Hello,

We equip technical colleges and need a training station for automation classes: a four-axis SCARA arm and a two-pallet exchange table, both on a closed control cabinet. A student loads one pallet while the arm works at the other. We expect to sell 40 stations a year.

The arm must reach 600 mm, carry up to 6 kg including the gripper, and travel at least 180 mm vertically. We want 6 m/s at the tool with the arm stretched, and placing repeatable to ±0.05 mm. Our grippers clamp on a 20 mm round shaft. They need two 4 mm air lines, 24 V, two inputs and two outputs.

Each pallet holds 24 workpieces, 10 kg in all. A workpiece is up to 55 mm across and stands on a spigot 13.8 mm in diameter and 9 mm long. An exchange may take 2 seconds, and one student must be able to load every pallet from the same spot. The loading surface should be 750 to 950 mm above the floor.

The station moves between rooms, so it must roll through a door 900 mm wide and 2,000 mm high and weigh less than 250 kg. Floors are up to 10 mm out of level. In use it may be bolted down, and it must not tip or walk.

Rooms are dry and heated: IP20 is enough. Supply is single-phase 230 V from a 10 A socket, 1,500 W at most. The electrics must follow EN 60204-1. Both the loader and the teacher at the controls must be able to stop everything. Colleges supply their own guard, which has to connect to the station.

The works cost should stay under €25,000 a station, and we can't fund more than a few thousand euros of tooling.

Kind regards

# The design

**What the stretched arm does to the station**

1. **The worst load is speed, not weight.** I plan 375°/s at the shoulder and 600°/s at the elbow. With links of 325 and 275 mm the tool then moves at 6.54 × 0.6 + 10.47 × 0.275 = 6.8 m/s. The payload pulls outward with 6 × (6.54² × 0.325 + 17² × 0.275) = 560 N. A forearm of about 9.5 kg adds some 500 N. That is 1.1 kN at about 1.1 m height, or 1.2 kN m. The station's weight resists with only 2.2 kN × 0.31 m = 0.7 kN m. It must therefore be anchored when it runs.

**Two pallets, one loading place**

2. **The table turns.** A sliding shuttle would present its pallets at alternate ends, so the student would have to change sides. A half turn always brings the empty pallet to the same place. The table axis lies 512 mm from the shoulder. All 24 places of the inner pallet then lie 227 to 581 mm from the shoulder, inside the arm's 163 to 600 mm.

3. **Table drive.** The loaded table has 2.1 kg m². Reaching 120°/s in 0.2 s takes 2.1 × 10.5 = 22 N m, and the 72:1 gearbox gives 30 N m rated. The half turn takes 1.5 + 0.2 = 1.7 s. One arcminute of play moves the farthest nest by 0.1 mm. The nests are 14 mm with a 1 mm chamfer, which catches that.

4. **A pedestal lifts the arm 213 mm.** On the bare deck the elbow's lower cap would sweep at 855 mm, below the pallet face at 862 mm. On the pedestal, the shaft's end travels from 215 down to 15 mm above the pallet.

**Four axes with little play**

5. **Shoulder and elbow use strain wave gears, 50:1.** One arcminute of play in a planetary gear would be 0.17 mm at 600 mm, over three times the tolerance. The 400 W shoulder motor gives 1.27 × 50 × 0.8, or about 50 N m rated, with a 127 N m peak set by the gear. The stretched arm with 6 kg has about 4.3 kg m², so it gains about 29 rad/s². The elbow has 25 N m rated and 73 N m peak.

6. **Lift and roll share one hollow ball screw spline shaft.** A separate vertical slide would have to carry the roll motor up and down. Here two nuts turn on a 20 mm shaft and both motors stay in the forearm. At 20 mm lead and 1.5:1, the lift gives 135 N rated against about 64 N of payload and shaft. The roll is geared 12:1 through two belts; its 5.8 N m peak is the second belt's limit. The height holds only while both nuts are held, so both motors have brakes. Payload and shaft ask 64 × 0.02 / 2π / 1.5 = 0.14 N m of the lift brake, which holds 0.48. The shaft's upper collar dives into the cover, where a low mouth would pinch fingers. The cover therefore rises as a tube round the collar's whole travel and ends 4 mm above its highest place, open for the gripper's lines. The tube stands only 7.5 mm outside the room that the collar sweeps anyway; whether the hose clears it when it swings at full speed is to be tried.

7. **The loom goes outside.** The solid motor shafts leave no way through the joints. A 960 mm hose joins base and forearm, and an anchor at each end spreads the twist over its length.

8. **Hard stops back up the software.** A steel dog meets rubber buffers 1° beyond the shoulder's ±130°. The elbow has its own buffer beyond ±150°. With the shoulder beyond 75° and the elbow beyond 135° the same way, the nose would hit base and hose, so the controller must bar that corner.

**A cabinet that has to roll, level and stop**

9. **The frame is bolted from 40 mm aluminium profile.** A welded frame would need a jig and straightening. The 8 mm floor plate and 10 mm deck are steel, which gives threads for casters and pedestal, and the floor plate puts weight low. The cabinet is 700 × 900 mm.

10. **Four removable brackets take M10 floor anchors.** Their slots follow the cabinet up by 14 mm.

11. **Stopping has two channels.** One button stands on the deck by the loader, 31 mm outside the table's sweep in plan. It also lies within the arm's reach, 400 mm from the shoulder, and must move outside the guard, next to the loading place. The other is at the rear controls. A safety relay first brakes all drives, then drops two contactors in series 0.5 s later. The guard has its own socket.

**Processes that 40 a year can pay for**

The cost aim and the tooling limit decide these:

- Arm base: A356, sand cast and milled. A die costs too much, and a solid block of 160 × 242 × 138 mm would become mostly chips.
- Forearm cover: PA12, printed from powder with 3 mm walls, in one piece with the collar's tube, so no mould is needed.
- Inner link, forearm chassis, swing plate, pallets and foot plate: 6061-T6, milled from plate.
- Shoulder support, hub, caps, nut housing, collars and intermediate shaft: turned, then milled where needed.
- Large pulleys: turned from toothed bar, so no teeth are cut here.
- Floor plate, deck, panels, lids, brackets and small plates: laser cut, bent where needed, most of them coated.
- Pedestal: two plates and a stock tube, welded, then faced and drilled so that both ends are true.
- Bought: controller, PLC, drives, servos, reducers, rotary gearbox, screw spline set, belts, casters, switchgear.

**From the floor up**

1. Fit casters, posts and lower rails to the floor plate, then controller, upper rails and electrical plate.
2. Fit deck, switches and pedestal. One round dowel and one diamond pin locate each end of the pedestal.
3. Mount rotary gearbox, hub, swing plate and pallets.
4. Bolt down the arm base, then fit shoulder drive and inner link.
5. Build the forearm on the bench. The shaft enters from below, top end first. Belts are tensioned by sliding the motor plates and the idler block.
6. Join forearm and link, fit the base's lid, thread the loom and clamp the upper collar, then close cover and rear panel. The cover passes over the collar.
7. Fit brackets and panels. On site, level and anchor the station.

For service, the cover lifts off round the plugged loom, and the encoder battery sits behind the base's rear panel.

**Checked against the email**

- Reach 600 mm: met, 325 + 275 mm.
- Payload 6 kg: to be tested. The drive torques suffice, but at the lift's 400 N peak the shoulder bearing sees 400 × 0.6 = 240 N m of tilting and some 50 N m from the arm's weight, to be confirmed with its maker. With the shaft fully down, 560 N acts at least 239 mm below the spline nut and bends the hollow shaft by 2 mm or more, so the controller must allow the fastest moves only with it raised.
- Vertical travel: met, 200 mm against 180, with 1 mm to each collar.
- Tool speed: 6.8 m/s from the joint speeds; to be tested with 6 kg.
- Repeatability ±0.05 mm: to be tested at the tool. At the farthest nest the table's play alone takes up these 0.1 mm; placing that exactly there needs an index pin.
- Gripper shaft, air and signals: met, 20 mm shaft, two 4 mm lines, 24 V, two inputs and two outputs.
- 24 workpieces: met, at 62 mm pitch, 7 mm apart, in nests of 14 × 10 mm for the 13.8 × 9 mm spigot.
- Pallet load 10 kg: met; the table drive is sized with both pallets full.
- Exchange in 2 s from one loading place: met, 1.7 s.
- Loading height 750 to 950 mm: met, 862 mm.
- Door: met with brackets off, table parked and the arm tied straight ahead, since shoulder and elbow have no brakes. It is 815 mm wide against 900, and the hose arches to about 1.6 m against 2 m.
- Mass: estimated at 220 kg with cables, perhaps a tenth more; to be weighed.
- Floor 10 mm out: missed. The brackets allow 14 mm, but the casters' feet are drawn 15 mm off the floor with only 15 mm of thread engaged; casters with over 25 mm of travel are needed.
- No tipping or walking: only when anchored, with (1.2 − 0.7) / 0.74 = 0.7 kN of pull on a side's two anchors, which must be chosen to suit the college's floor.
- Supply: the 10 A socket is met, with 4.5 A for the controller, 2 A for the table drive and 0.5 A for the 24 V supply, 7 A in all. The 1,500 W are the station's rating and leave no margin; 7 × 230 = 1,610 VA may even exceed them. The PLC must therefore let the table turn only while the arm rests: with the arm moving, the station then draws 5 × 230 = 1,150 VA plus the resting table drive's share, to be measured.
- IP20: met. The widest gaps, in the fan guard, are 10.3 mm, below the 12.5 mm that IP20 keeps out. The deck has no open hole under the table, where a hand could reach into the cabinet.
- EN 60204-1: missed in the colours. The halt and reset buttons must not be green, and the rear stop needs a yellow ground. The rest is to be assessed.
- Stops for loader and teacher, guard connection: met for the teacher, missed for the loader; the guard's socket is there, the table's circuit isn't. The place of the loader's stop and the table's guard circuit have to be worked out together with the light curtain's distance.
- Cost and tooling: not costed; parts list and casting pattern have to be priced before release. Sand casting, printing, stock profile and bought drives serve both.

This weak spot needs a remedy:

- The turning table sweeps 132 mm beyond the cabinet's side and 125 mm beyond its front. It can hit the loader, so the guard needs a second circuit: a light curtain at the loading place that stops only the table, with the arm screened off; its distance must suit both the table's stopping time and the student's reach, which is to be checked.

**Not yet in the model that follows**

- Holding up its release: the loader's stop, the table's guard circuit, the casters and the button colours.
- To be programmed: the speed limit with the shaft down, the barred corner and the table's wait for the arm.

design.py (build123d, millimetres) builds the pieces and their assembly, and ends with product, the parts list, where each made piece names the folder of its shop programs. Part 1 of 4:

FILE: design.py
"""SCARA training station: a 600 mm four-axis arm and a two-pallet exchange table on a control cabinet."""
from collections import namedtuple
from math import acos, asin, atan2, cos, degrees, pi, radians, sin, sqrt, tan

from build123d import *


# ---------------------------------------------------------------- threads and hole patterns
PITCH = {3: 0.5, 4: 0.7, 5: 0.8, 6: 1, 8: 1.25, 10: 1.5, 12: 1.75}
CLEARANCE = {3: 3.4, 4: 4.5, 5: 5.5, 6: 6.6, 8: 9}
CAP_HEAD = {3: 5.5, 4: 7, 5: 8.5, 6: 10, 8: 13}
COUNTERBORE = {3: 6, 4: 8, 5: 10, 6: 11, 8: 15}
HEX_KEY = {3: 2.5, 4: 3, 5: 4, 6: 5, 8: 6}
SUNK_HEAD = 2.24  # ISO 10642 head, in diameters
LEAD_IN, WASHER_T = 0.5, 1.6
EDGE_BREAK = 0.3  # on cut edges that a hand meets, where the piece isn't tumbled; they are drawn square
DOWEL_D, DOWEL_TIGHT, DOWEL_FREE = 6, 5.98, 6.03
UP, DOWN, CENTRE = (0, 0, 1), (0, 0, -1), [(0, 0)]

# kind: plain, ream, tap, cap (counterbored) or sunk; at: the mouths; head: depth of the counterbore
Holes = namedtuple("Holes", "kind d at way depth through head", defaults=(True, 0))


def polar(r, angle):
    return r * cos(radians(angle)), r * sin(radians(angle))


def circle_of(pcd, count, start=0, x=0):
    return [(x + u, v) for u, v in (polar(pcd / 2, start + 360 * k / count) for k in range(count))]


def corners(w, h, x=0, y=0):
    return [(x + i * w / 2, y + j * h / 2) for i in (-1, 1) for j in (-1, 1)]


def level(points, z):
    return [(x, y, z) for x, y in points]


# ---------------------------------------------------------------- axes
UPPER_ARM, FOREARM = 325, 275
SHOULDER_AT, TABLE_AT = (-260, 195), (88, -181)
SHOULDER_POSE, ELBOW_POSE, LIFT_POSE = -73, 87.5, 22
SHOULDER_RANGE, ELBOW_RANGE, STROKE, ROLL_RANGE, SCREW_LEAD = 130, 150, 200, 360, 20
ARM_RATIO, TABLE_RATIO = 50, 72  # the loaded table's 2.1 kg m2 are 11 times its rotor's inertia

# ---------------------------------------------------------------- cabinet
CABINET_W, CABINET_D, CABINET_Z, DECK_Z = 700, 900, 70, 715
DECK_T, FLOOR_T = 10, 8
PANEL_T, PANEL_BEND, PANEL_FLANGE, PANEL_GAP, PANEL_RELIEF = 1.5, 1.5, 11, 10, 5
PANEL_TOP, PANEL_FOOT = DECK_Z - DECK_T - 2, CABINET_Z + FLOOR_T  # the side flanges stand on the floor plate
SIDE_PANEL_W = CABINET_D - 2 * PANEL_FLANGE - 2
FRAME_INSET = PANEL_T + PANEL_GAP
PROFILE, PROFILE_CORE, SLOT_W, SLOT_LIP = 40, 6.8, 8.2, 4.3  # 40 series profile with 8 mm slots
POST_X, POST_Y = (size / 2 - FRAME_INSET - PROFILE / 2 for size in (CABINET_W, CABINET_D))
POST_Z = CABINET_Z + FLOOR_T
POST_L, SHORT_RAIL, LONG_RAIL = DECK_Z - DECK_T - POST_Z, 2 * POST_X - PROFILE, 2 * POST_Y - PROFILE
LOW_RAIL_Z, TOP_RAIL_Z = POST_Z + PROFILE / 2, POST_Z + POST_L - PROFILE / 2
RAIL_BOLT = {SHORT_RAIL: 230, LONG_RAIL: 150}
RAIL_BOLTS = corners(2 * RAIL_BOLT[SHORT_RAIL], 2 * POST_Y) + corners(2 * POST_X, 2 * RAIL_BOLT[LONG_RAIL])
HANDLE_W, HANDLE_H, HANDLE_Z, HANDLE_CUT, HANDLE_STUDS = 133, 67, 594, (98, 56), 116
HANDLE_X = {CABINET_W: 201, SIDE_PANEL_W: 301}
BACK_HANDLE_Z = 500  # under the switches
PANEL_SCREW_Z = (130, 375, 668)
PANEL_SCREWS = {width: [(way * post, z) for way in (-1, 1) for z in PANEL_SCREW_Z] for width, post in ((CABINET_W, POST_X), (SIDE_PANEL_W, POST_Y))}
FRONT_SCREW, PANEL_HOLE = (0, TOP_RAIL_Z), 6.5
FAN_AT, FAN_OPENING, FAN_SCREWS = (-267, 458), 90, corners(82.5, 82.5)  # 92 mm fan pattern
GUARD_W, GUARD_H, GUARD_T, GUARD_SPOKES, GUARD_RIB = 124, 102, 7, 8, 5
VENTS = [(x, 160 + 14 * k) for x in (-200, -100, 100, 200) for k in range(6)]  # air inlet
CASTERS, CASTER_PLATE, CASTER_PLATE_T, CASTER_BOLTS = corners(622, 822), 75, 5, 58
CASTER_WHEEL, CASTER_TRAIL, CASTER_STEM = 42, 42, [(-10, 0)]
CASTER_SCREWS = [p for at in CASTERS for p in corners(CASTER_BOLTS, CASTER_BOLTS, *at)]
BRACKET_W, BRACKET_H, BRACKET_OUT, BRACKET_T, BRACKET_BOLTS = 100, 114, 98, 8, 68
BRACKET_BEND, BRACKET_BOLT_Z, LEVELLING = 8, 88, 14  # the slots let the casters raise the cabinet so far
GUSSET_H, GUSSET_OUT, GUSSET_SNIPE = 92, 78, 8
SPACER_SCREWS, BRACKET_NOTCH = [(-15, 0), (15, 0)], (BRACKET_W + 3, FLOOR_T + PROFILE + 1)
CABLE_WAY, CABLE_WAY_AT = 90, (8, 56)  # from the shoulder axis

# Controls, on a plate behind the left panel: x along the cabinet's depth, y up
GEAR_T, GEAR_X = 4, (-300, 340)
GEAR_BOLTS = [(x, z) for x in (-260, 300) for z in (LOW_RAIL_Z, TOP_RAIL_Z)]
DIN_X, DIN_Y, DIN_SCREWS = (-250, 198), 420, [(-232, 420), (-25, 420), (182, 420)]  # EN 60715, 35 x 7.5
Module = namedtuple("Module", "x w h deep")
MODULES = {"Earth terminals-1": Module(-230, 32, 60, 45), "Breaker-1": Module(-194, 36, 86, 70), "Mains filter-1": Module(-152, 45, 90, 70),
           "Contactor-1": Module(-105, 45, 78, 86), "Contactor-2": Module(-58, 45, 78, 86), "Load terminals-1": Module(-22, 24, 60, 45),
           "Power supply-1": Module(12, 40, 125, 113), "Supply terminals-1": Module(55, 42, 60, 58),
           "Safety relay-1": Module(100, 45, 100, 114), "PLC-1": Module(160, 72, 90, 70)}
DUCT_W, DUCT_H, DUCT_X, DUCT_Y, TERMINAL_Z = 40, 60, (-248, 184), (300, 540), 26
DUCT_SCREWS = [(x, y) for y in DUCT_Y for x in (-212, 172)]
TABLE_DRIVE = Module(226, 44, 150, 130)
DRIVE_SCREWS = [(TABLE_DRIVE.x, DIN_Y + way * 82) for way in (-1, 1)]
GEAR_EARTHS = {"feed": (-270, 230), "floor": (-200, 170), "deck": (60, 620), "arm": (225, 620)}
FLOOR_EARTHS = {"front": (120, -345), "right": (245, -120), "rear": (-150, 345), "left": (-245, -322), "plate": (-185, -200)}
PANEL_EARTHS, PANEL_EARTH_Z, DECK_EARTH = (120, -120, 150, 322), 175, (-225, 60)
LOCK_T, LUG_T = 0.5, 0.8  # toothed washer and ring terminal

# Switches and sockets, in the back at the corner of the loading side: x along the back, y up
SWITCH_T, SWITCH_WINDOW, SWITCH_X, SWITCH_Y, SWITCH_LAP = 3, (380, 60), -96, 630, 8
SWITCH_BOLTS, SWITCH_EARTH = [(x, TOP_RAIL_Z) for x in (-270, 80)], (32, 614)
STOP_X, BUTTON_X, SOCKET_X, INLET_X = -256, {"start": -206, "halt": -168, "reset": -130}, {"pendant": -80, "guard": -42, "service": -4}, 66
INLET_SCREWS = [(INLET_X + way * 20, SWITCH_Y) for way in (-1, 1)]
# The loader's emergency stop stands on the deck behind the outer pallet, clear of the table's sweep
DECK_STOP_AT, DECK_STOP_HOLE, STOP_PLATE_D, STOP_PLATE_SCREWS = (134, 262), 40, 70, circle_of(58, 2)
CONTROLLER, CONTROLLER_AT = (340, 260, 180), (100, 230)
CONTROLLER_SCREWS = corners(280, 284)

# ---------------------------------------------------------------- pedestal, from the shoulder axis
PEDESTAL_TUBE, PEDESTAL_WALL, PEDESTAL_R, PEDESTAL_Y, PEDESTAL_T = (120, 200), 6, 12, 32, 12  # a stock section whose weld clears the base's screws
PEDESTAL_TOP, PEDESTAL_FLANGE, PEDESTAL_BOLTS = (164, 212), (150, 276), corners(120, 244, 0, PEDESTAL_Y)
# At each end of the pedestal the first hole takes a round dowel and the second a diamond pin
PEDESTAL_DOWELS, BASE_DOWELS = [(0, PEDESTAL_Y + way * 122) for way in (-1, 1)], [(way * 72.5, PEDESTAL_Y) for way in (-1, 1)]
BASE_Z = 928
PEDESTAL_L = BASE_Z - DECK_Z - 2 * PEDESTAL_T

# ---------------------------------------------------------------- exchange table, from its axis
FOOT_PLATE, FOOT_PLATE_T, UNIT_X = (210, 150), 12, 35
FOOT_BOLTS, UNIT_BOLTS = corners(190, 130, UNIT_X), corners(146, 88, UNIT_X)
UNIT, UNIT_H, UNIT_TUNNEL, UNIT_OUTPUT, PINION_X = (170, 108), 88, 6, 93, 66
MOTOR_WINDOW, MOTOR_WINDOW_X = (84, 68), PINION_X - 7
# One round dowel through the foot plate places housing and deck; a diamond pin clocks each, and lets the pitch of its holes stray by 0.15
DOWEL_SPAN, DOWEL_Y, HUB_DOWEL = 110, 43, [(38, 0)]
UNIT_DOWEL, UNIT_PIN, DECK_PIN = ([(UNIT_X + i * DOWEL_SPAN / 2, j * DOWEL_Y)] for i, j in ((-1, 1), (1, 1), (1, -1)))
PIN_SHANK, PIN_HEAD, PIN_HEAD_D, PIN_LAND, PIN_WAIST = 10, 8, 5.98, 1, 4
UNIT_Z = DECK_Z + FOOT_PLATE_T
HUB_D, HUB_T, HUB_SPIGOT, HUB_PILOT, HUB_SKIRT, UNIT_BORE = 100, 15, 30, 50, 4, 22
HUB_BOLTS, SWING_BOLTS = circle_of(76, 6, 30), circle_of(46, 6)
SWING_L, TABLE_W, SWING_T, TABLE_CORNER = 576, 408, 15, 22
SWING_Z = UNIT_Z + UNIT_OUTPUT + HUB_T
PALLET_X, PALLET_CROWN, PALLET_T, NEST_D, NEST_PITCH = (59, 350), 372, 12, 14, 62
NEST_DEPTH, NEST_LEAD_IN = 10, 1
NESTS = [(111 + NEST_PITCH * i, NEST_PITCH * (j - 2.5)) for i in range(4) for j in range(6)]
PALLET_SCREWS = [(111 + 77 * i, y) for i in range(3) for y in (-186, 186)]
PALLET_DOWELS = [(150, -186), (150, 186)]

# ---------------------------------------------------------------- servos and reducers
Servo = namedtuple("Servo", "side length pilot pcd shaft shaft_l lug brake")
SERVO_400, SERVO_200 = Servo(60, 98, 50, 70, 14, 30, 7, 0), Servo(60, 80, 50, 70, 14, 30, 7, 0)
SERVO_400_BRAKE, SERVO_100 = Servo(60, 133, 50, 70, 14, 30, 7, 35), Servo(40, 100, 30, 46, 8, 25, 5, 32)
ENCODER_L, SOCKET_H = 18, 10
Reducer = namedtuple("Reducer", "flange pcd body length pilot cup hub out_pcd out_thread seal motor")
SIZE_25, SIZE_20 = Reducer(107, 96, 86, 46, 67, 63, 58, 42, 8, 75, 17), Reducer(93, 82, 72, 38, 56, 51, 46, 32, 6, 62, 15)
REDUCER_FLANGE_T, REDUCER_PILOT, MOTOR_SEAL_D, MOTOR_SEAL_T = 10, 3.5, 54.2, 1.2
MOTOR_BOLTS = circle_of(SERVO_400.pcd, 4, 45)
SMALL_MOTOR_BOLTS = circle_of(SERVO_100.pcd, 2, 45)
MOTOR_WASHER_T = 1.2  # keeps the tips of the small motors' screws inside their plates, clear of the lift pinion

# ---------------------------------------------------------------- arm base: z from its underside, y to the rear
BASE_FOOT, BASE_FOOT_T, BASE_BOLTS = (160, 196), 10, corners(145, 168, 0, PEDESTAL_Y)
BASE_R, BASE_REAR, BASE_H, BASE_SEAT, BASE_WALL, BASE_DRAFT = 64, 176, 138, 118, 8, 1
BASE_BORE, BASE_LEDGE, BASE_FLOOR_Y, BASE_STEP_R, BASE_STEP_Y = 100, 14, 88, 69, 38
TOP_WINDOW, TOP_WINDOW_Y, BASE_LID = (80, 74), 123, (112, 94)
REAR_WINDOW, REAR_WINDOW_Z, REAR_PANEL = (86, 96), 72, (110, 130)
LID_T, BASE_FITTING_Y = 2, 137
BASE_LID_SCREWS, REAR_SCREWS = corners(98, 70, 0, TOP_WINDOW_Y), corners(98, 84, 0, REAR_WINDOW_Z)
BATTERY_BOARD, BATTERY_BOARD_Y, BOARD_T, BOARD_POST = (80, 58), 133, 1.6, 10
BATTERY_BOARD_SCREWS, CELL_PEGS = corners(70, 44), [(-8.6, 17), (8.4, 17)]
COUPLER_AT, COUPLER_SCREWS, BASE_EARTHS = (-18, 72), [(-12, 96), (12, 96)], {"arm": (27, 97), "loom": (-27, 97)}
REAR_AIR, TOOL_LINES = [(-24, 64), (24, 64)], ("OUT1", "OUT2", "IN1", "IN2")
SUPPORT_D, SUPPORT_NECK, SUPPORT_H, SUPPORT_SPIGOT = 136, 122, 27, 4
SUPPORT_Z = BASE_Z + BASE_SEAT - SUPPORT_SPIGOT
RING_R, RING_T, STOP_ANGLE, STOP_SPAN = (54.5, 66), 8, 26, 60
SUPPORT_BOLTS, RING_SCREWS = circle_of(113, 6, STOP_ANGLE), circle_of(121, 4, STOP_ANGLE + 45)
# The stop block's dog meets a buffer at each end of a track under the link, and halts it short of the hose fitting with 6 kg at full speed
STOP_SCREWS, STOP_DOWELS = ([polar(61.3, STOP_ANGLE + way * angle) for way in (-1, 1)] for angle in (23, 12))
STOP_R, DOG_W, DOG_SPAN, DOG_H, TRACK_W, OVERRUN = 51, 11, 20, 24, 13, 1
BUFFER_W, BUFFER_T, BUFFER_SPAN = 12.6, 15, 8
BUFFER_FROM = SHOULDER_RANGE + OVERRUN + DOG_SPAN / 2
FITTING_D, FITTING_H, FITTING_THREAD, FITTING_STEM, CONDUIT_D = 58, 30, 32, 11, 23.5
FITTING_GRIP, FITTING_FLARE = 1, 46
ANCHOR_W, ANCHOR_BACK, ANCHOR_DROP, ANCHOR_TIP, ANCHOR_BAR, ANCHOR_SLOT = 42, 28, 26, 7, 3, (6, 16)  # holds the loom under each hose fitting

# ---------------------------------------------------------------- inner link: z from its underside
LINK_Z, LINK_T, LINK_R, LINK_EDGE = 1078, 43, (62, 53), 2
SHOULDER_ROOM, ELBOW_ROOM, PILOT_DEPTH = SIZE_25.body + 6, SIZE_20.body + 4, 2
LINK_BAYS, LINK_BAY_DEPTH, BELLY, BELLY_T = [(72, 122), (132, 182), (192, 242)], 35, (66, 248), 1.5
BELLY_SCREWS = corners(60, 56, 157)
SHOULDER_FACE = SUPPORT_Z + SIZE_25.motor + SIZE_25.length - LINK_Z
SHOULDER_SEAT, ELBOW_SEAT, STOP_TRACK = 38, 12, 16
CAP_D, CAP_H, CAP_SPIGOT, CAP_PCD = 90, 10, 70, 80
ELBOW_STOP_R, ELBOW_STOP_ANGLE, ELBOW_BUFFER = 68, 10, (28, 9, 10, 15)  # buffer: diameter, height, thread, stud; met 2.7 degrees past the range

# ---------------------------------------------------------------- forearm: x from the elbow, z from the chassis' underside
FOREARM_Z, CHASSIS_R, CHASSIS_REAR, CHASSIS_H = 1131, 53.5, 51.5, 24
CHASSIS_FLOOR, NOSE_FLOOR, NOSE_DROP, NOSE_D, SKIRT_DROP, SKIRT_D = 10, 15, 5, 106, 7, 102
ELBOW_MOUNT = CHASSIS_H - SIZE_20.motor
ELBOW_FACE = FOREARM_Z + ELBOW_MOUNT - SIZE_20.length - LINK_Z
COVER_WALL, COVER_Z, COVER_TOP, COVER_LAY = 3, 21, 180, 45
COVER_PLANS = [(COVER_Z, 57, 55.5, 332.5), (COVER_TOP + 5, 53, 53.5, 331)]  # z, half width, rear, front
COVER_CREST = [(178, COVER_TOP, 22), (214, 118, 45), (345, 79, 0)]  # x, z, radius
COVER_BOSS, COVER_BOSS_TOP = 55, 320  # a tube round the upper collar, whose top rises to 316
COVER_SCREWS, FLUTE_W, FLUTE_Z = [(x, y) for x in (-6, 208) for y in (-48, 48)], 20, 45
# The top plate stands on the chassis by a leg and two posts, so that the cover lifts off round the plugged loom
TOP_PLATE_W, TOP_PLATE_FRONT, TOP_PLATE_Z, TOP_PLATE_FOOT, TOP_PLATE_PLAY = 68, 120, 174, 6, 1
TOP_POSTS, LEG_SCREWS, LEG_HOLE = [(37, -27), (37, 27)], [(y, 14) for y in (-26, 0, 26)], 5
RELEASE_AT, USER_SOCKET_AT, TOP_AIR, AIR_THREAD, FOREARM_EARTH = (105, 0), (44, 0), [(78, -14), (78, 14)], 12, (-38, -34)
AIR_OUTLET = (5.3, 0, -13)
SOCKET_CUT, SOCKET_SCREWS = (12, 20.4), [(0, -12.5), (0, 12.5)]  # D-sub 9, IEC 60807-3
SHAFT_D, SHAFT_BORE, TOOL_END = 20, 14, 28
SHAFT_L, SHAFT_Z = 370, -76
TOOL_FLAT, TOOL_SEAT = (5, 23, 1), 14  # flat: from, to, depth; height of the conical seat for the hand's set screw
COLLAR_D, COLLAR_T, COLLAR_SLIT, COLLAR_SCREW_X, COLLAR_SEAT = 40, 10, 1.5, 14, 6

# Inside the forearm
# The nuts of a 2020 rotary ball screw spline; ring_l: the bearing with its flange; stand: the core beyond the flange, which takes the pulley
Nut = namedtuple("Nut", "ring flange pcd core tail length ring_l stand")
SPLINE_NUT, SCREW_NUT = Nut(56, 72, 64, 43.5, 35, 63, 42, 12), Nut(56, 72, 64, 43.5, 35, 48, 21, 11)
NUT_FLANGE_T, NUT_BOLTS, NUT_FACE_BOLTS = 6, circle_of(SPLINE_NUT.pcd, 6, 30), circle_of(33, 4)
NUT_SEAT_D, NUT_SEAT_BORE, NUT_SEAT_H = SPLINE_NUT.flange + 2, SPLINE_NUT.ring + 0.2, 15
HOUSING_D, HOUSING_BORE, HOUSING_H, HOUSING_ROOF, HOUSING_MOUTH = 100, 82, 65, 6, -24
HOUSING_BOLTS = [polar(45.5, a) for a in (-105, -35, 35, 105)]
SPLINE_NUT_Z = NOSE_FLOOR + NUT_SEAT_H + NUT_FLANGE_T + SPLINE_NUT.stand
SCREW_NUT_Z = NOSE_FLOOR + HOUSING_H - HOUSING_ROOF - NUT_FLANGE_T - SCREW_NUT.stand
BELT_PITCH, BELT_W, BELT_T, BELT_CORD = 3, 9, 1.2, 0.38  # HTD 3M
GROOVE_R, GROOVE_DEPTH, GROOVE_FLARE, TOOTH_TIP_R = 0.91, 1.28, 15, 0.3  # ISO 13050 H3M
LIFT_BELT, FIRST_BELT, SECOND_BELT = (40, 60, 435), (18, 72, 357), (24, 72, 330)  # teeth, teeth, pitch length
LIFT_BELT_Z, FIRST_BELT_Z, SECOND_BELT_Z = 54, 30, 42
WHEEL_T, WHEEL_WEB, WHEEL_BORE = 11, 4, 22
IDLER_D, IDLER_BEARING, IDLER_BEARING_Z, IDLER_KEY = 10, (10, 22, 6), (7, 22), (3, 18, 40)  # key: width, length, middle
IDLER_BLOCK_D, IDLER_FLANGE_D, IDLER_FLANGE_T, IDLER_BOLTS, IDLER_WELL = 30, 56, 5, corners(20, 38), 3
IDLER_WHEEL_Z, IDLER_WHEEL_HUB, IDLER_NUT_Z, IDLER_TOP = 29, 13.6, 53, 65
IDLER_WELL_W = IDLER_BLOCK_D + 1
MOTOR_PLATE, MOTOR_PLATE_T, MOTOR_POSTS, LIFT_POST, ROLL_POST, TENSION = (48, 88), 4, corners(30, 74), 55, 40, 4
BRAKE_BOARD, BRAKE_BOARD_POST, BRAKE_BOARD_SCREWS = (64, 24), 50, [(-16, 1), (14, 1)]


def pulley_d(teeth):
    return round(teeth * BELT_PITCH / pi - 2 * BELT_CORD, 2)


def belt_centres(small, large, length):
    free = length - BELT_PITCH * (small + large) / 2
    return round((free + sqrt(free ** 2 - 2 * (BELT_PITCH * (large - small) / pi) ** 2)) / 4, 1)


def shifted(points, x, y=0):
    return [(u + x, v + y) for u, v in points]


def both_ends(points):
    return points + [(-x, -y) for x, y in points]


LIFT_MOTOR_X = FOREARM - belt_centres(*LIFT_BELT)
IDLER_X = FOREARM - belt_centres(*SECOND_BELT)
ROLL_MOTOR_X = IDLER_X - belt_centres(*FIRST_BELT)

# ---------------------------------------------------------------- drilled holes, piece by piece
POST_HOLES = [Holes("plain", 7, [(-x * PROFILE / 2, -y * PROFILE / 2, z) for z in (PROFILE / 2, POST_L - PROFILE / 2)], (x, y, 0), PROFILE) for x, y in ((1, 0), (0, 1))]
RAIL_HOLES = {length: [Holes("plain", 9, [(0, PROFILE / 2, z) for z in (-bolt, bolt)], (0, -1, 0), PROFILE),
                       Holes("tap", 8, [(0, 0, length / 2)], DOWN, 20, False), Holes("tap", 8, [(0, 0, -length / 2)], UP, 20, False)] for length, bolt in RAIL_BOLT.items()}
FLOOR_HOLES = [Holes("tap", 8, level(RAIL_BOLTS, 0), UP, FLOOR_T), Holes("tap", 4, level(FLOOR_EARTHS.values(), 0), UP, FLOOR_T),
               Holes("tap", 6, level(CASTER_SCREWS + shifted(CONTROLLER_SCREWS, *CONTROLLER_AT), 0), UP, FLOOR_T)]
DECK_HOLES = [Holes("tap", 8, level(RAIL_BOLTS + shifted(PEDESTAL_BOLTS, *SHOULDER_AT), DECK_T), DOWN, DECK_T),
              Holes("tap", 4, level(shifted(STOP_PLATE_SCREWS, *DECK_STOP_AT), DECK_T), DOWN, DECK_T),
              Holes("ream", DOWEL_FREE, level(shifted(PEDESTAL_DOWELS, *SHOULDER_AT) + shifted(UNIT_DOWEL + DECK_PIN, *TABLE_AT), DECK_T), DOWN, DECK_T)]
SPACER_HOLES = [Holes("sunk", 8, level(SPACER_SCREWS, PANEL_GAP), DOWN, PANEL_GAP),
                Holes("tap", 8, [(way * BRACKET_BOLTS / 2, BRACKET_BOLT_Z - LOW_RAIL_Z, PANEL_GAP) for way in (-1, 1)], DOWN, PANEL_GAP)]
BRACKET_HOLES = [Holes("plain", 12, [(way * BRACKET_BOLTS / 2, 0, BRACKET_OUT - 20) for way in (-1, 1)], (0, 1, 0), BRACKET_T)]  # for M10 floor anchors
GEAR_HOLES = [Holes("tap", 4, level(DIN_SCREWS + DUCT_SCREWS + DRIVE_SCREWS + list(GEAR_EARTHS.values()), 0), DOWN, GEAR_T)]
SWITCH_HOLES = [Holes("tap", 3, level(INLET_SCREWS, 0), DOWN, SWITCH_T)]
PEDESTAL_TOP_HOLES = [Holes("tap", 8, level(BASE_BOLTS, PEDESTAL_T), DOWN, PEDESTAL_T), Holes("ream", DOWEL_TIGHT, level(BASE_DOWELS, PEDESTAL_T), DOWN, PEDESTAL_T)]
PEDESTAL_FLANGE_HOLES = [Holes("plain", CLEARANCE[8], level(PEDESTAL_BOLTS, 0), UP, PEDESTAL_T), Holes("ream", DOWEL_TIGHT, level(PEDESTAL_DOWELS, 0), UP, PEDESTAL_T)]
FOOT_PLATE_HOLES = [Holes("tap", 8, level(FOOT_BOLTS, 0), UP, FOOT_PLATE_T), Holes("cap", 6, level(UNIT_BOLTS, 0), UP, FOOT_PLATE_T, head=6.5),
                    Holes("ream", DOWEL_TIGHT, level(UNIT_DOWEL + UNIT_PIN + DECK_PIN, 0), UP, FOOT_PLATE_T)]
UNIT_HOLES = [Holes("tap", 6, level(UNIT_BOLTS, 0), UP, 13, False), Holes("tap", 4, level(shifted(MOTOR_BOLTS, PINION_X), UNIT_TUNNEL), UP, 11, False)]
OUTPUT_HOLES = [Holes("tap", 5, level(HUB_BOLTS, UNIT_OUTPUT), DOWN, 9, False)]
HUB_HOLES = [Holes("cap", 5, level(HUB_BOLTS, HUB_T), DOWN, HUB_T, head=6), Holes("tap", 5, level(SWING_BOLTS, HUB_T), DOWN, 8, False),
             Holes("ream", DOWEL_TIGHT, level(HUB_DOWEL, HUB_T), DOWN, HUB_T)]
SWING_HOLES = [Holes("cap", 5, level(SWING_BOLTS, SWING_T), DOWN, SWING_T, head=6), Holes("tap", 6, level(both_ends(PALLET_SCREWS), SWING_T), DOWN, SWING_T),
               Holes("ream", DOWEL_TIGHT, level(both_ends(PALLET_DOWELS), SWING_T), DOWN, SWING_T), Holes("ream", DOWEL_FREE, level(HUB_DOWEL, 0), UP, 8, False)]
PALLET_HOLES = [Holes("plain", NEST_D, level(NESTS, PALLET_T), DOWN, NEST_DEPTH, False), Holes("cap", 6, level(PALLET_SCREWS, PALLET_T), DOWN, PALLET_T, head=7),
                Holes("ream", DOWEL_FREE, level(PALLET_DOWELS[:1], 0), UP, 7, False)]
BASE_HOLES = [Holes("plain", 9, level(BASE_BOLTS, 0), UP, BASE_FOOT_T), Holes("ream", DOWEL_FREE, level(BASE_DOWELS, 0), UP, BASE_FOOT_T),
              Holes("tap", 5, level(SUPPORT_BOLTS, BASE_SEAT), DOWN, 10, False),
              Holes("tap", 4, level(BASE_LID_SCREWS, BASE_H), DOWN, BASE_WALL), Holes("tap", 4, level(BASE_EARTHS.values(), 0), UP, BASE_FOOT_T + BASE_WALL),
              Holes("tap", 4, [(x, BASE_REAR, z) for x, z in REAR_SCREWS], (0, -1, 0), BASE_WALL),
              Holes("tap", 3, level(shifted(BATTERY_BOARD_SCREWS, 0, BATTERY_BOARD_Y) + COUPLER_SCREWS, 0), UP, BASE_FOOT_T + BASE_WALL)]
SUPPORT_HOLES = [Holes("tap", 4, level(MOTOR_BOLTS, 0), UP, 8, False), Holes("tap", 5, level(circle_of(SIZE_25.pcd, 8, STOP_ANGLE + 22.5), SIZE_25.motor), DOWN, 9, False),
                 Holes("cap", 5, level(SUPPORT_BOLTS, SUPPORT_H), DOWN, SUPPORT_H - SUPPORT_SPIGOT, head=16),
                 Holes("tap", 4, level(RING_SCREWS, SUPPORT_H), DOWN, 10, False), Holes("tap", 5, level(STOP_SCREWS, SUPPORT_H), DOWN, 10, False),
                 Holes("ream", DOWEL_TIGHT, level(STOP_DOWELS, SUPPORT_H), DOWN, 13, False)]
RING_HOLES = [Holes("sunk", 4, level(RING_SCREWS, RING_T), DOWN, RING_T)]
STOP_HOLES = [Holes("sunk", 5, level(STOP_SCREWS, RING_T), DOWN, RING_T), Holes("ream", DOWEL_FREE, level(STOP_DOWELS, RING_T), DOWN, RING_T)]
LINK_HOLES = [Holes("plain", 9, level(circle_of(SIZE_25.out_pcd, 8), SHOULDER_SEAT), DOWN, SHOULDER_SEAT - SHOULDER_FACE),
              Holes("plain", 6.6, level(circle_of(SIZE_20.out_pcd, 8, x=UPPER_ARM), ELBOW_FACE), DOWN, ELBOW_FACE - ELBOW_SEAT),
              Holes("tap", 3, level(circle_of(CAP_PCD, 3), LINK_T), DOWN, 7, False), Holes("tap", 3, level(circle_of(CAP_PCD, 3, x=UPPER_ARM), 0), UP, 7, False),
              Holes("tap", 3, level(BELLY_SCREWS, BELLY_T), UP, 8, False), Holes("tap", ELBOW_BUFFER[2], [(UPPER_ARM - ELBOW_STOP_R, 0, LINK_T)], DOWN, 18, False)]
CAP_HOLES = [Holes("sunk", 3, level(circle_of(CAP_PCD, 3), CAP_H), DOWN, CAP_H)]
ELBOW_STOPS = [polar(ELBOW_STOP_R, way * ELBOW_STOP_ANGLE) for way in (-1, 1)]
LEG_HOLES = [Holes("tap", 4, [(-CHASSIS_REAR, y, z) for y, z in LEG_SCREWS], (1, 0, 0), 9, False)]
CHASSIS_HOLES = [Holes("tap", 4, level(MOTOR_BOLTS + [FOREARM_EARTH], CHASSIS_H), DOWN, 8, False), Holes("tap", 4, level(COVER_SCREWS, CHASSIS_H), DOWN, 10, False),
                 Holes("tap", 5, level(TOP_POSTS, CHASSIS_H), DOWN, 11.5, False),
                 Holes("tap", 5, level(circle_of(SIZE_20.pcd, 8, 22.5), ELBOW_MOUNT), UP, 9, False),
                 Holes("tap", 4, level(shifted(MOTOR_POSTS, ROLL_MOTOR_X) + shifted(MOTOR_POSTS, LIFT_MOTOR_X) + shifted(IDLER_BOLTS, IDLER_X), CHASSIS_FLOOR), DOWN, CHASSIS_FLOOR),
                 Holes("tap", 8, level(ELBOW_STOPS, CHASSIS_FLOOR), DOWN, CHASSIS_FLOOR),
                 Holes("tap", 4, level(shifted(NUT_BOLTS, FOREARM), NOSE_FLOOR), DOWN, 11, False),
                 Holes("cap", 4, level(shifted(HOUSING_BOLTS, FOREARM), -NOSE_DROP), UP, NOSE_DROP + NOSE_FLOOR, head=5)]
HOUSING_HOLES = [Holes("tap", 4, level(HOUSING_BOLTS, 0), UP, 12, False), Holes("tap", 4, level(NUT_BOLTS, HOUSING_H), DOWN, HOUSING_ROOF)]
NUT_SEAT_HOLES = [Holes("plain", CLEARANCE[4], level(NUT_BOLTS, NUT_SEAT_H), DOWN, NUT_SEAT_H)]
MOTOR_PLATE_HOLES = [Holes("tap", 4, level([(-x, y) for x, y in SMALL_MOTOR_BOLTS], MOTOR_PLATE_T), DOWN, MOTOR_PLATE_T)]
NUT_WHEEL_HOLES = [Holes("sunk", 4, level(NUT_FACE_BOLTS, WHEEL_WEB), DOWN, WHEEL_WEB)]
NUT_FACE_HOLES = [Holes("tap", 4, level(NUT_FACE_BOLTS, 0), DOWN, 8)]
IDLER_WHEEL_HOLES = [Holes("plain", 14, level(circle_of(40, 6), WHEEL_T), DOWN, WHEEL_T)]
COLLAR_HOLES = [Holes("cap", 4, [(COLLAR_SCREW_X, COLLAR_D / 2, COLLAR_T / 2)], (0, -1, 0), COLLAR_D / 2, head=COLLAR_D / 2 - COLLAR_SEAT),
                Holes("tap", 4, [(COLLAR_SCREW_X, 0, COLLAR_T / 2)], (0, -1, 0), 16)]

# ---------------------------------------------------------------- turned pieces: steps of (diameter, from z, to z), outside and inside
FIT = 0.04  # play of a spigot, taken off the shaft
BEARING_SEAT, BEARING_JOURNAL = IDLER_BEARING[1] - 0.01, IDLER_D + 0.005  # M7 and k6 for the 6900 bearings
Turned = namedtuple("Turned", "outside inside edge", defaults=(LEAD_IN,))
HUB = Turned([(HUB_D, -HUB_SKIRT, HUB_T), (HUB_SPIGOT - FIT, HUB_T, HUB_T + 6)], [(92, -HUB_SKIRT, 0), (HUB_PILOT, 0, 2.5)])  # its closed middle keeps fingers out of the gearbox
SUPPORT = Turned([(BASE_BORE - FIT, 0, SUPPORT_SPIGOT), (SUPPORT_NECK, SUPPORT_SPIGOT, 8), (SUPPORT_D, 8, SUPPORT_H)],
                 [(MOTOR_SEAL_D, 0, MOTOR_SEAL_T), (SERVO_400.pilot, MOTOR_SEAL_T, SIZE_25.motor - REDUCER_PILOT),
                  (SIZE_25.pilot, SIZE_25.motor - REDUCER_PILOT, SIZE_25.motor), (SIZE_25.flange + 1, SIZE_25.motor, SUPPORT_H)], 0.4)
CAP = Turned([(CAP_SPIGOT - 0.2, -2, 0), (CAP_D, 0, CAP_H)], [(64, -2, 7)], 1)
HOUSING = Turned([(HOUSING_D - FIT, 0, HOUSING_H)], [(HOUSING_BORE, 0, HOUSING_H - HOUSING_ROOF), (SCREW_NUT.ring, HOUSING_H - HOUSING_ROOF, HOUSING_H)])
LOWER_RACE, UPPER_RACE = ((z, z + IDLER_BEARING[2]) for z in IDLER_BEARING_Z)
BETWEEN_RACES = LOWER_RACE[1], UPPER_RACE[0]
RACE_FLOAT = 0.3  # the upper bearing locates the shaft; the lower one stands off its shoulder, so that the nut's pull doesn't pass through the balls
LOWER_SHOULDER = LOWER_RACE[1] + RACE_FLOAT
IDLER_BLOCK = Turned([(IDLER_BLOCK_D, LOWER_RACE[0], CHASSIS_FLOOR), (IDLER_FLANGE_D, CHASSIS_FLOOR, CHASSIS_FLOOR + IDLER_FLANGE_T), (IDLER_BLOCK_D, CHASSIS_FLOOR + IDLER_FLANGE_T, UPPER_RACE[1])],
                     [(BEARING_SEAT, LOWER_RACE[0], LOWER_SHOULDER), (19, LOWER_SHOULDER, UPPER_RACE[0]), (BEARING_SEAT, *UPPER_RACE)], 0.3)
IDLER_SHAFT = Turned([(13, 4.5, LOWER_RACE[0]), (BEARING_JOURNAL, LOWER_RACE[0], UPPER_RACE[1]), (IDLER_D - 0.02, UPPER_RACE[1], IDLER_NUT_Z - 2.5),
                      (6.2, IDLER_NUT_Z - 2.5, IDLER_NUT_Z), (8, IDLER_NUT_Z, IDLER_TOP)], [])
IDLER_SPACER = Turned([(13, *BETWEEN_RACES)], [(IDLER_D + 0.2, *BETWEEN_RACES)], 0.2)
COLLAR = Turned([(COLLAR_D, 0, COLLAR_T)], [(SHAFT_D, 0, COLLAR_T)])


# ================================================================ features
def disc(d, z0, z1, at=CENTRE, mode=Mode.ADD):
    with Locations(*level(at, (z0 + z1) / 2)):
        Cylinder(d / 2, abs(z1 - z0), mode=mode)


def bore(d, z0, z1, at=CENTRE):
    disc(d, z0, z1, at, Mode.SUBTRACT)


def prism(sketch, z0, z1, mode=Mode.ADD):
    extrude(sketch.moved(Pos(0, 0, z0)), amount=z1 - z0, dir=UP, mode=mode)


def rectangles(size, at=CENTRE, r=0):
    with BuildSketch(mode=Mode.PRIVATE) as plan:
        with Locations(*at):
            RectangleRounded(*size, r) if r else Rectangle(*size)
    return plan.sketch


def block(size, z0, z1, at=CENTRE, r=0):
    prism(rectangles(size, at, r), z0, z1)


def window(size, z0, z1, at=CENTRE, r=0):
    prism(rectangles(size, at, r), z0, z1, Mode.SUBTRACT)


def slots(length, width, z0, z1, at, angle=0):
    with BuildSketch(mode=Mode.PRIVATE) as plan:
        with Locations(*at):
            SlotOverall(length, width, rotation=angle)
    prism(plan.sketch, z0, z1, Mode.SUBTRACT)


def hexagon(flats, z0, z1, mode=Mode.ADD):
    with BuildSketch(mode=Mode.PRIVATE) as plan:
        RegularPolygon(flats / 2, 6, major_radius=False)
    prism(plan.sketch, z0, z1, mode)


def outline(points, plane=Plane.XY):
    """A polygon; a third number rounds that corner."""
    with BuildSketch(plane, mode=Mode.PRIVATE) as plan:
        with BuildLine():
            Polyline(*[p[:2] for p in points], close=True)
        make_face()
        for x, y, r in (p for p in points if len(p) > 2 and p[2]):
            fillet(plan.vertices().sort_by_distance((x, y, 0))[0], r)
    return plan.sketch


def two_rounds(r0, r1, distance):
    """Two circles along x and the tangents between them."""
    angle = 90 - degrees(asin((r0 - r1) / distance))
    (x0, y0), (x1, y1) = polar(r0, angle), polar(r1, angle)
    with BuildSketch(mode=Mode.PRIVATE) as plan:
        with BuildLine():
            ThreePointArc((x0, y0), (-r0, 0), (x0, -y0))
            Line((x0, -y0), (distance + x1, -y1))
            ThreePointArc((distance + x1, -y1), (distance + r1, 0), (distance + x1, y1))
            Line((distance + x1, y1), (x0, y0))
        make_face()
    return plan.sketch


def sector(r0, r1, a0, a1):
    with BuildSketch(mode=Mode.PRIVATE) as plan:
        with BuildLine():
            CenterArc((0, 0), r1, a0, a1 - a0)
            Line(polar(r1, a1), polar(r0, a1))
            ThreePointArc(polar(r0, a1), polar(r0, (a0 + a1) / 2), polar(r0, a0))
            Line(polar(r0, a0), polar(r1, a0))
        make_face()
    return plan.sketch


def drill(table):
    """Cuts a table of holes. Threads are plain, at the major diameter; under a blind one the tap drill runs on three pitches."""
    standing = (Align.CENTER, Align.CENTER, Align.MIN)
    for h in table:
        with Locations(*[Plane(origin=p, z_dir=h.way) for p in h.at]):
            Cylinder((CLEARANCE[h.d] if h.kind in ("cap", "sunk") else h.d) / 2, h.depth, align=standing, mode=Mode.SUBTRACT)
            if h.kind == "tap" and not h.through:
                Cylinder((h.d - PITCH[h.d]) / 2, h.depth + 3 * PITCH[h.d], align=standing, mode=Mode.SUBTRACT)
            if h.kind == "ream" and not h.through:
                Cylinder(round(h.d - 0.2, 1) / 2, h.depth + 1, align=standing, mode=Mode.SUBTRACT)
            if h.kind == "cap":
                Cylinder(COUNTERBORE[h.d] / 2, h.head, align=standing, mode=Mode.SUBTRACT)
            if h.kind == "sunk":
                Cone(SUNK_HEAD * h.d / 2, h.d / 2, (SUNK_HEAD - 1) * h.d / 2, align=standing, mode=Mode.SUBTRACT)


def contour(steps, edge, way=1):
    """(radius, z) along turned steps, each standing corner chamfered; way is -1 in a bore."""
    points = []
    for k, (d, z0, z1) in enumerate(steps):
        proud = [not 0 <= j < len(steps) or way * (d - steps[j][0]) > 2 * edge for j in (k - 1, k + 1)]
        points += [(d / 2 - way * edge, z0), (d / 2, z0 + edge)] if proud[0] and edge else [(d / 2, z0)]
        points += [(d / 2, z1 - edge), (d / 2 - way * edge, z1)] if proud[1] and edge else [(d / 2, z1)]
    return points


def half_section(piece):
    outside, inside = contour(piece.outside, piece.edge), contour(piece.inside, piece.edge, -1)
    bottom, top = outside[0][1], outside[-1][1]
    if not inside:
        inside = [(0, bottom), (0, top)]
    elif inside[-1][1] < top:
        d, _, floor = piece.inside[-1]
        inside = inside[:-2] + [(d / 2, floor), (0, floor), (0, top)]
    return outline(outside + inside[::-1], Plane.XZ)


# ================================================================ cabinet
def profile_section():
    half = PROFILE / 2
    side = [(half + 1, SLOT_W / 2), (half - SLOT_LIP, SLOT_W / 2), (half - SLOT_LIP, 10), (12.5, 10), (7.7, 5)]
    with BuildSketch(mode=Mode.PRIVATE) as plan:
        RectangleRounded(PROFILE, PROFILE, 3)
        with PolarLocations(0, 4):
            Polygon(*side, *[(x, -y) for x, y in side[::-1]], align=None, mode=Mode.SUBTRACT)
        with Locations(*corners(30, 30)):
            RectangleRounded(5.5, 5.5, 1, mode=Mode.SUBTRACT)
        Circle(PROFILE_CORE / 2, mode=Mode.SUBTRACT)
    return plan.sketch


def make_post():
    with BuildPart() as post:
        prism(profile_section(), 0, POST_L)
        drill(POST_HOLES)  # the key reaches the rail screws through these
    return post.part


def make_rail(length):
    with BuildPart() as rail:
        prism(profile_section(), -length / 2, length / 2)
        drill(RAIL_HOLES[length])
    return rail.part


def make_short_rail():
    return make_rail(SHORT_RAIL)


def make_long_rail():
    return make_rail(LONG_RAIL)


def make_floor_plate():
    with BuildPart() as plate:
        block((CABINET_W - 4, CABINET_D - 4), 0, FLOOR_T, r=3)
        drill(FLOOR_HOLES)
    return plate.part


def make_deck():
    with BuildPart() as deck:
        block((CABINET_W, CABINET_D), 0, DECK_T, r=3)
        bore(DECK_STOP_HOLE, 0, DECK_T, [DECK_STOP_AT])
        bore(CABLE_WAY, 0, DECK_T, shifted([CABLE_WAY_AT], *SHOULDER_AT))
        window(MOTOR_WINDOW, 0, DECK_T, shifted([TABLE_AT], MOTOR_WINDOW_X), 7)
        bore(10, 0, DECK_T, shifted(FOOT_BOLTS, *TABLE_AT))
        drill(DECK_HOLES)
    return deck.part


def panel_blank(width, handle_z=HANDLE_Z):
    """A screwed-on tray, its face on z = 0 and y up, with three edges folded back, two handles, and a notch that passes the anchored floor bracket."""
    knee, half = PANEL_T + PANEL_BEND, width / 2

    def fold(edge, way):
        return [(edge - way * 5, 0), (edge, 0, knee), (edge, -PANEL_FLANGE), (edge - way * PANEL_T, -PANEL_FLANGE),
                (edge - way * PANEL_T, -PANEL_T, PANEL_BEND), (edge - way * 5, -PANEL_T)]

    handles = [(way * HANDLE_X[width], handle_z) for way in (-1, 1)]
    with BuildPart(mode=Mode.PRIVATE) as panel:
        block((width - 2 * knee, PANEL_TOP - knee - CABINET_Z), -PANEL_T, 0, [(0, (PANEL_TOP - knee + CABINET_Z) / 2)])
        for way in (-1, 1):
            extrude(outline(fold(way * half, way), Plane.XZ.offset(-PANEL_FOOT)), amount=PANEL_TOP - knee - PANEL_FOOT, dir=(0, 1, 0))
        extrude(outline(fold(PANEL_TOP, 1), Plane.YZ.offset(knee + 1 - half)), amount=width - 2 * knee - 2, dir=(1, 0, 0))
        window((2 * PANEL_RELIEF, 2 * PANEL_RELIEF), -PANEL_FLANGE, 0, [(way * half, PANEL_TOP) for way in (-1, 1)], 1)  # corner reliefs
        window(HANDLE_CUT, -PANEL_T, 0, handles, 2)
        bore(CLEARANCE[4], -PANEL_T, 0, shifted(handles, -HANDLE_STUDS / 2) + shifted(handles, HANDLE_STUDS / 2))
        window((BRACKET_NOTCH[0], 2 * BRACKET_NOTCH[1]), -PANEL_T, 0, [(0, CABINET_Z)], 2)
        bore(PANEL_HOLE, -PANEL_T, 0, PANEL_SCREWS[width])
    return panel.part


def make_end_panel():
    with BuildPart() as panel:
        add(panel_blank(CABINET_W))
        bore(PANEL_HOLE, -PANEL_T, 0, [FRONT_SCREW])
    return panel.part


def make_switch_panel():
    with BuildPart() as panel:
        add(panel_blank(CABINET_W, BACK_HANDLE_Z))
        window(SWITCH_WINDOW, -PANEL_T, 0, [(SWITCH_X, SWITCH_Y)], 5)
    return panel.part


def make_fan_panel():
    with BuildPart() as panel:
        add(panel_blank(SIDE_PANEL_W))
        bore(FAN_OPENING, -PANEL_T, 0, [FAN_AT])
        bore(CLEARANCE[4], -PANEL_T, 0, shifted(FAN_SCREWS, *FAN_AT))
    return panel.part


def make_vent_panel():
    with BuildPart() as panel:
        add(panel_blank(SIDE_PANEL_W))
        slots(80, 6, -PANEL_T, 0, VENTS)
    return panel.part


def make_fan_guard():
    with BuildPart() as guard:
        block((GUARD_W, GUARD_H), 0, GUARD_T, r=8)
        fillet(guard.edges().group_by(Axis.Z)[-1], 1.5)
        bore(FAN_OPENING, 0, GUARD_T)
        with BuildSketch(Plane.XY.offset(GUARD_T - GUARD_RIB)):
            for radius in (35, 24):  # finger rings
                Circle(radius + 0.7)
                Circle(radius - 0.7, mode=Mode.SUBTRACT)
            Circle(13)
            with PolarLocations(FAN_OPENING / 4 + 1, GUARD_SPOKES, 22.5):
                Rectangle(FAN_OPENING / 2, 3.5)
        extrude(amount=GUARD_RIB)
        drill([Holes("sunk", 4, level(FAN_SCREWS, GUARD_T), DOWN, GUARD_T)])
    return guard.part


def make_bracket_angle():
    half, heel = BRACKET_W / 2, BRACKET_T + BRACKET_BEND
    side = [(0, 0, heel), (0, BRACKET_OUT), (BRACKET_T, BRACKET_OUT), (BRACKET_T, BRACKET_T, BRACKET_BEND), (BRACKET_H, BRACKET_T), (BRACKET_H, 0)]
    with BuildPart() as angle:
        extrude(outline(side, Plane.YZ), amount=half, both=True)
        slots(LEVELLING + 11, CLEARANCE[8], 0, BRACKET_T, [(way * BRACKET_BOLTS / 2, BRACKET_BOLT_Z + LEVELLING / 2 - 0.5) for way in (-1, 1)], 90)
        drill(BRACKET_HOLES)
    return angle.part


def make_bracket_gusset():
    with BuildPart() as plate:
        prism(outline([(GUSSET_SNIPE, 0), (GUSSET_OUT, 0), (GUSSET_OUT, 16), (10, GUSSET_H), (0, GUSSET_H), (0, GUSSET_SNIPE)]), 0, BRACKET_T)
    return plate.part


def make_bracket_spacer():
    with BuildPart() as plate:
        block((BRACKET_W, PROFILE), 0, PANEL_GAP, r=2)  # stays on the rail, fills the panel's notch and takes the bracket's screws
        drill(SPACER_HOLES)
    return plate.part


def make_electrical_plate():
    with BuildPart() as plate:
        block((GEAR_X[1] - GEAR_X[0], POST_L - 10), -GEAR_T, 0, [(sum(GEAR_X) / 2, POST_Z + POST_L / 2)], 5)
        bore(CLEARANCE[8], -GEAR_T, 0, GEAR_BOLTS)
        drill(GEAR_HOLES)
    return plate.part

def make_switch_plate():
    low, high = SWITCH_Y - SWITCH_WINDOW[1] / 2 - SWITCH_LAP, TOP_RAIL_Z + 13
    with BuildPart() as plate:
        block((SWITCH_WINDOW[0] + 2 * SWITCH_LAP, high - low), -SWITCH_T, 0, [(SWITCH_X, (low + high) / 2)], 4)
        bore(CLEARANCE[8], -SWITCH_T, 0, SWITCH_BOLTS)
        bore(22.3, -SWITCH_T, 0, [(x, SWITCH_Y) for x in (STOP_X, *BUTTON_X.values(), *SOCKET_X.values())])  # IEC 60947 22 mm devices
        window((28.5, 48.5), -SWITCH_T, 0, [(INLET_X, SWITCH_Y)], 1)
        drill(SWITCH_HOLES)
    return plate.part


def make_stop_plate():
    with BuildPart() as plate:
        disc(STOP_PLATE_D, 0, SWITCH_T)
        bore(22.3, 0, SWITCH_T)
        bore(CLEARANCE[4], 0, SWITCH_T, STOP_PLATE_SCREWS)
    return plate.part


def make_pedestal_tube():
    with BuildPart() as tube:
        block(PEDESTAL_TUBE, 0, PEDESTAL_L, r=PEDESTAL_R)
        window([size - 2 * PEDESTAL_WALL for size in PEDESTAL_TUBE], 0, PEDESTAL_L, r=PEDESTAL_R - PEDESTAL_WALL)
    return tube.part


def make_pedestal_flange():
    with BuildPart() as plate:
        block(PEDESTAL_FLANGE, 0, PEDESTAL_T, [(0, PEDESTAL_Y)], 8)
        bore(CABLE_WAY, 0, PEDESTAL_T, [CABLE_WAY_AT])
        drill(PEDESTAL_FLANGE_HOLES)
    return plate.part


def make_pedestal_top():
    with BuildPart() as plate:
        block(PEDESTAL_TOP, 0, PEDESTAL_T, [(0, PEDESTAL_Y)], 8)
        window((104, 80), 0, PEDESTAL_T, [(0, CABLE_WAY_AT[1])], 12)
        drill(PEDESTAL_TOP_HOLES)
    return plate.part


# ================================================================ exchange table
def make_foot_plate():
    with BuildPart() as plate:
        block(FOOT_PLATE, 0, FOOT_PLATE_T, [(UNIT_X, 0)], 2)
        window(MOTOR_WINDOW, 0, FOOT_PLATE_T, [(MOTOR_WINDOW_X, 0)], 7)
        drill(FOOT_PLATE_HOLES)
    return plate.part


def make_table_hub():
    with BuildPart() as hub:
        revolve(half_section(HUB), Axis.Z)
        drill(HUB_HOLES)
    return hub.part


def lead_in(d, z, way, at=CENTRE, size=LEAD_IN):
    """Chamfers the mouth of a seat that opens upward (1) or downward (-1) at z."""
    with Locations(*level(at, z - way * size / 2)):
        Cone(*(d / 2, d / 2 + size)[::way], size, mode=Mode.SUBTRACT)


def make_swing_plate():
    with BuildPart() as plate:
        block((SWING_L, TABLE_W), 0, SWING_T)
        chamfer(plate.edges().filter_by(Axis.Z), TABLE_CORNER)
        bore(HUB_SPIGOT, 0, SWING_T)
        lead_in(HUB_SPIGOT, 0, -1)
        drill(SWING_HOLES)
    return plate.part


def dowel_slot():
    """The second dowel only clocks the pallet, so the pitch of the two may stray by a millimetre"""
    width = PALLET_HOLES[-1].d
    with BuildSketch(mode=Mode.PRIVATE) as plan:
        with Locations(PALLET_DOWELS[1]):
            SlotOverall(width + 2, width, rotation=90)
    return plan.sketch


def make_pallet():
    (near, far), half, cut = PALLET_X, TABLE_W / 2, TABLE_CORNER
    with BuildPart() as pallet:
        with BuildSketch():
            with BuildLine():
                side = [(far, half - cut), (far - cut, half), (near + cut, half), (near, half - cut)]
                Polyline(*side, *[(x, -y) for x, y in side[::-1]])
                ThreePointArc((far, cut - half), (PALLET_CROWN, 0), (far, half - cut))
            make_face()
        extrude(amount=PALLET_T, dir=UP)
        drill(PALLET_HOLES)
        lead_in(NEST_D, PALLET_T, 1, NESTS, NEST_LEAD_IN)
        prism(dowel_slot(), 0, PALLET_HOLES[-1].depth, Mode.SUBTRACT)
    return pallet.part


# ================================================================ arm base and shoulder
def base_plan(z, inset, rear):
    """Round in front and square behind, narrowing upward by the draft."""
    r = BASE_R - inset - (z - BASE_FOOT_T) * tan(radians(BASE_DRAFT))
    with BuildSketch(Plane.XY.offset(z), mode=Mode.PRIVATE) as plan:
        with BuildLine():
            ThreePointArc((-r, 0), (0, -r), (r, 0))
            sides = [(r, 0), (r, rear), (-r, rear), (-r, 0)]
            FilletPolyline(*sides, radius=6) if inset else Polyline(*sides)
        make_face()
    return plan.sketch


def base_step():
    """What is cut back in front of the box, for the shoulder support."""
    with BuildSketch(mode=Mode.PRIVATE) as plan:
        Circle(BASE_STEP_R)
        with Locations((0, BASE_STEP_Y - 60)):
            Rectangle(170, 120)
    return plan.sketch


def base_room():
    """The cored room: open at the foot, with a ledge under the support and a floor under the box."""
    floor, roof, rear, lean = BASE_FOOT_T + BASE_WALL, BASE_H - BASE_WALL, BASE_REAR - BASE_WALL, sin(radians(BASE_DRAFT))
    with BuildPart(mode=Mode.PRIVATE) as room:
        loft([base_plan(z, BASE_WALL, rear) for z in (-30, BASE_H)], ruled=True)
        side = [(-70, -30), (BASE_FLOOR_Y, -30), (BASE_FLOOR_Y, floor, 3), (rear + 5, floor), (rear + 5, roof),
                (BASE_STEP_R + BASE_WALL, roof, 4), (BASE_STEP_R + BASE_WALL, BASE_SEAT - BASE_LEDGE, 12), (-70, BASE_SEAT - BASE_LEDGE)]
        extrude(outline(side, Plane.YZ), amount=BASE_R, both=True, mode=Mode.INTERSECT)
        fillet([edge for edge in room.edges() if sum(abs(face.normal_at().Z - lean) < 0.002 or face.center().Y > rear - 3 for face in room.faces() if edge in face.edges()) == 1
                and edge.center().Z > -29], 2.5)
    return room.part


def blend_foot(casting):
    """Rounds the corner between the wall and the top of the foot."""
    low = casting.edges().filter_by_position(Axis.Z, BASE_FOOT_T - 0.01, BASE_FOOT_T + 0.01)
    return fillet([edge for edge in low if all(abs(abs(corner.X) - BASE_R) < 0.01 for corner in edge.vertices()) and edge.center().Y < BASE_FLOOR_Y], 2)
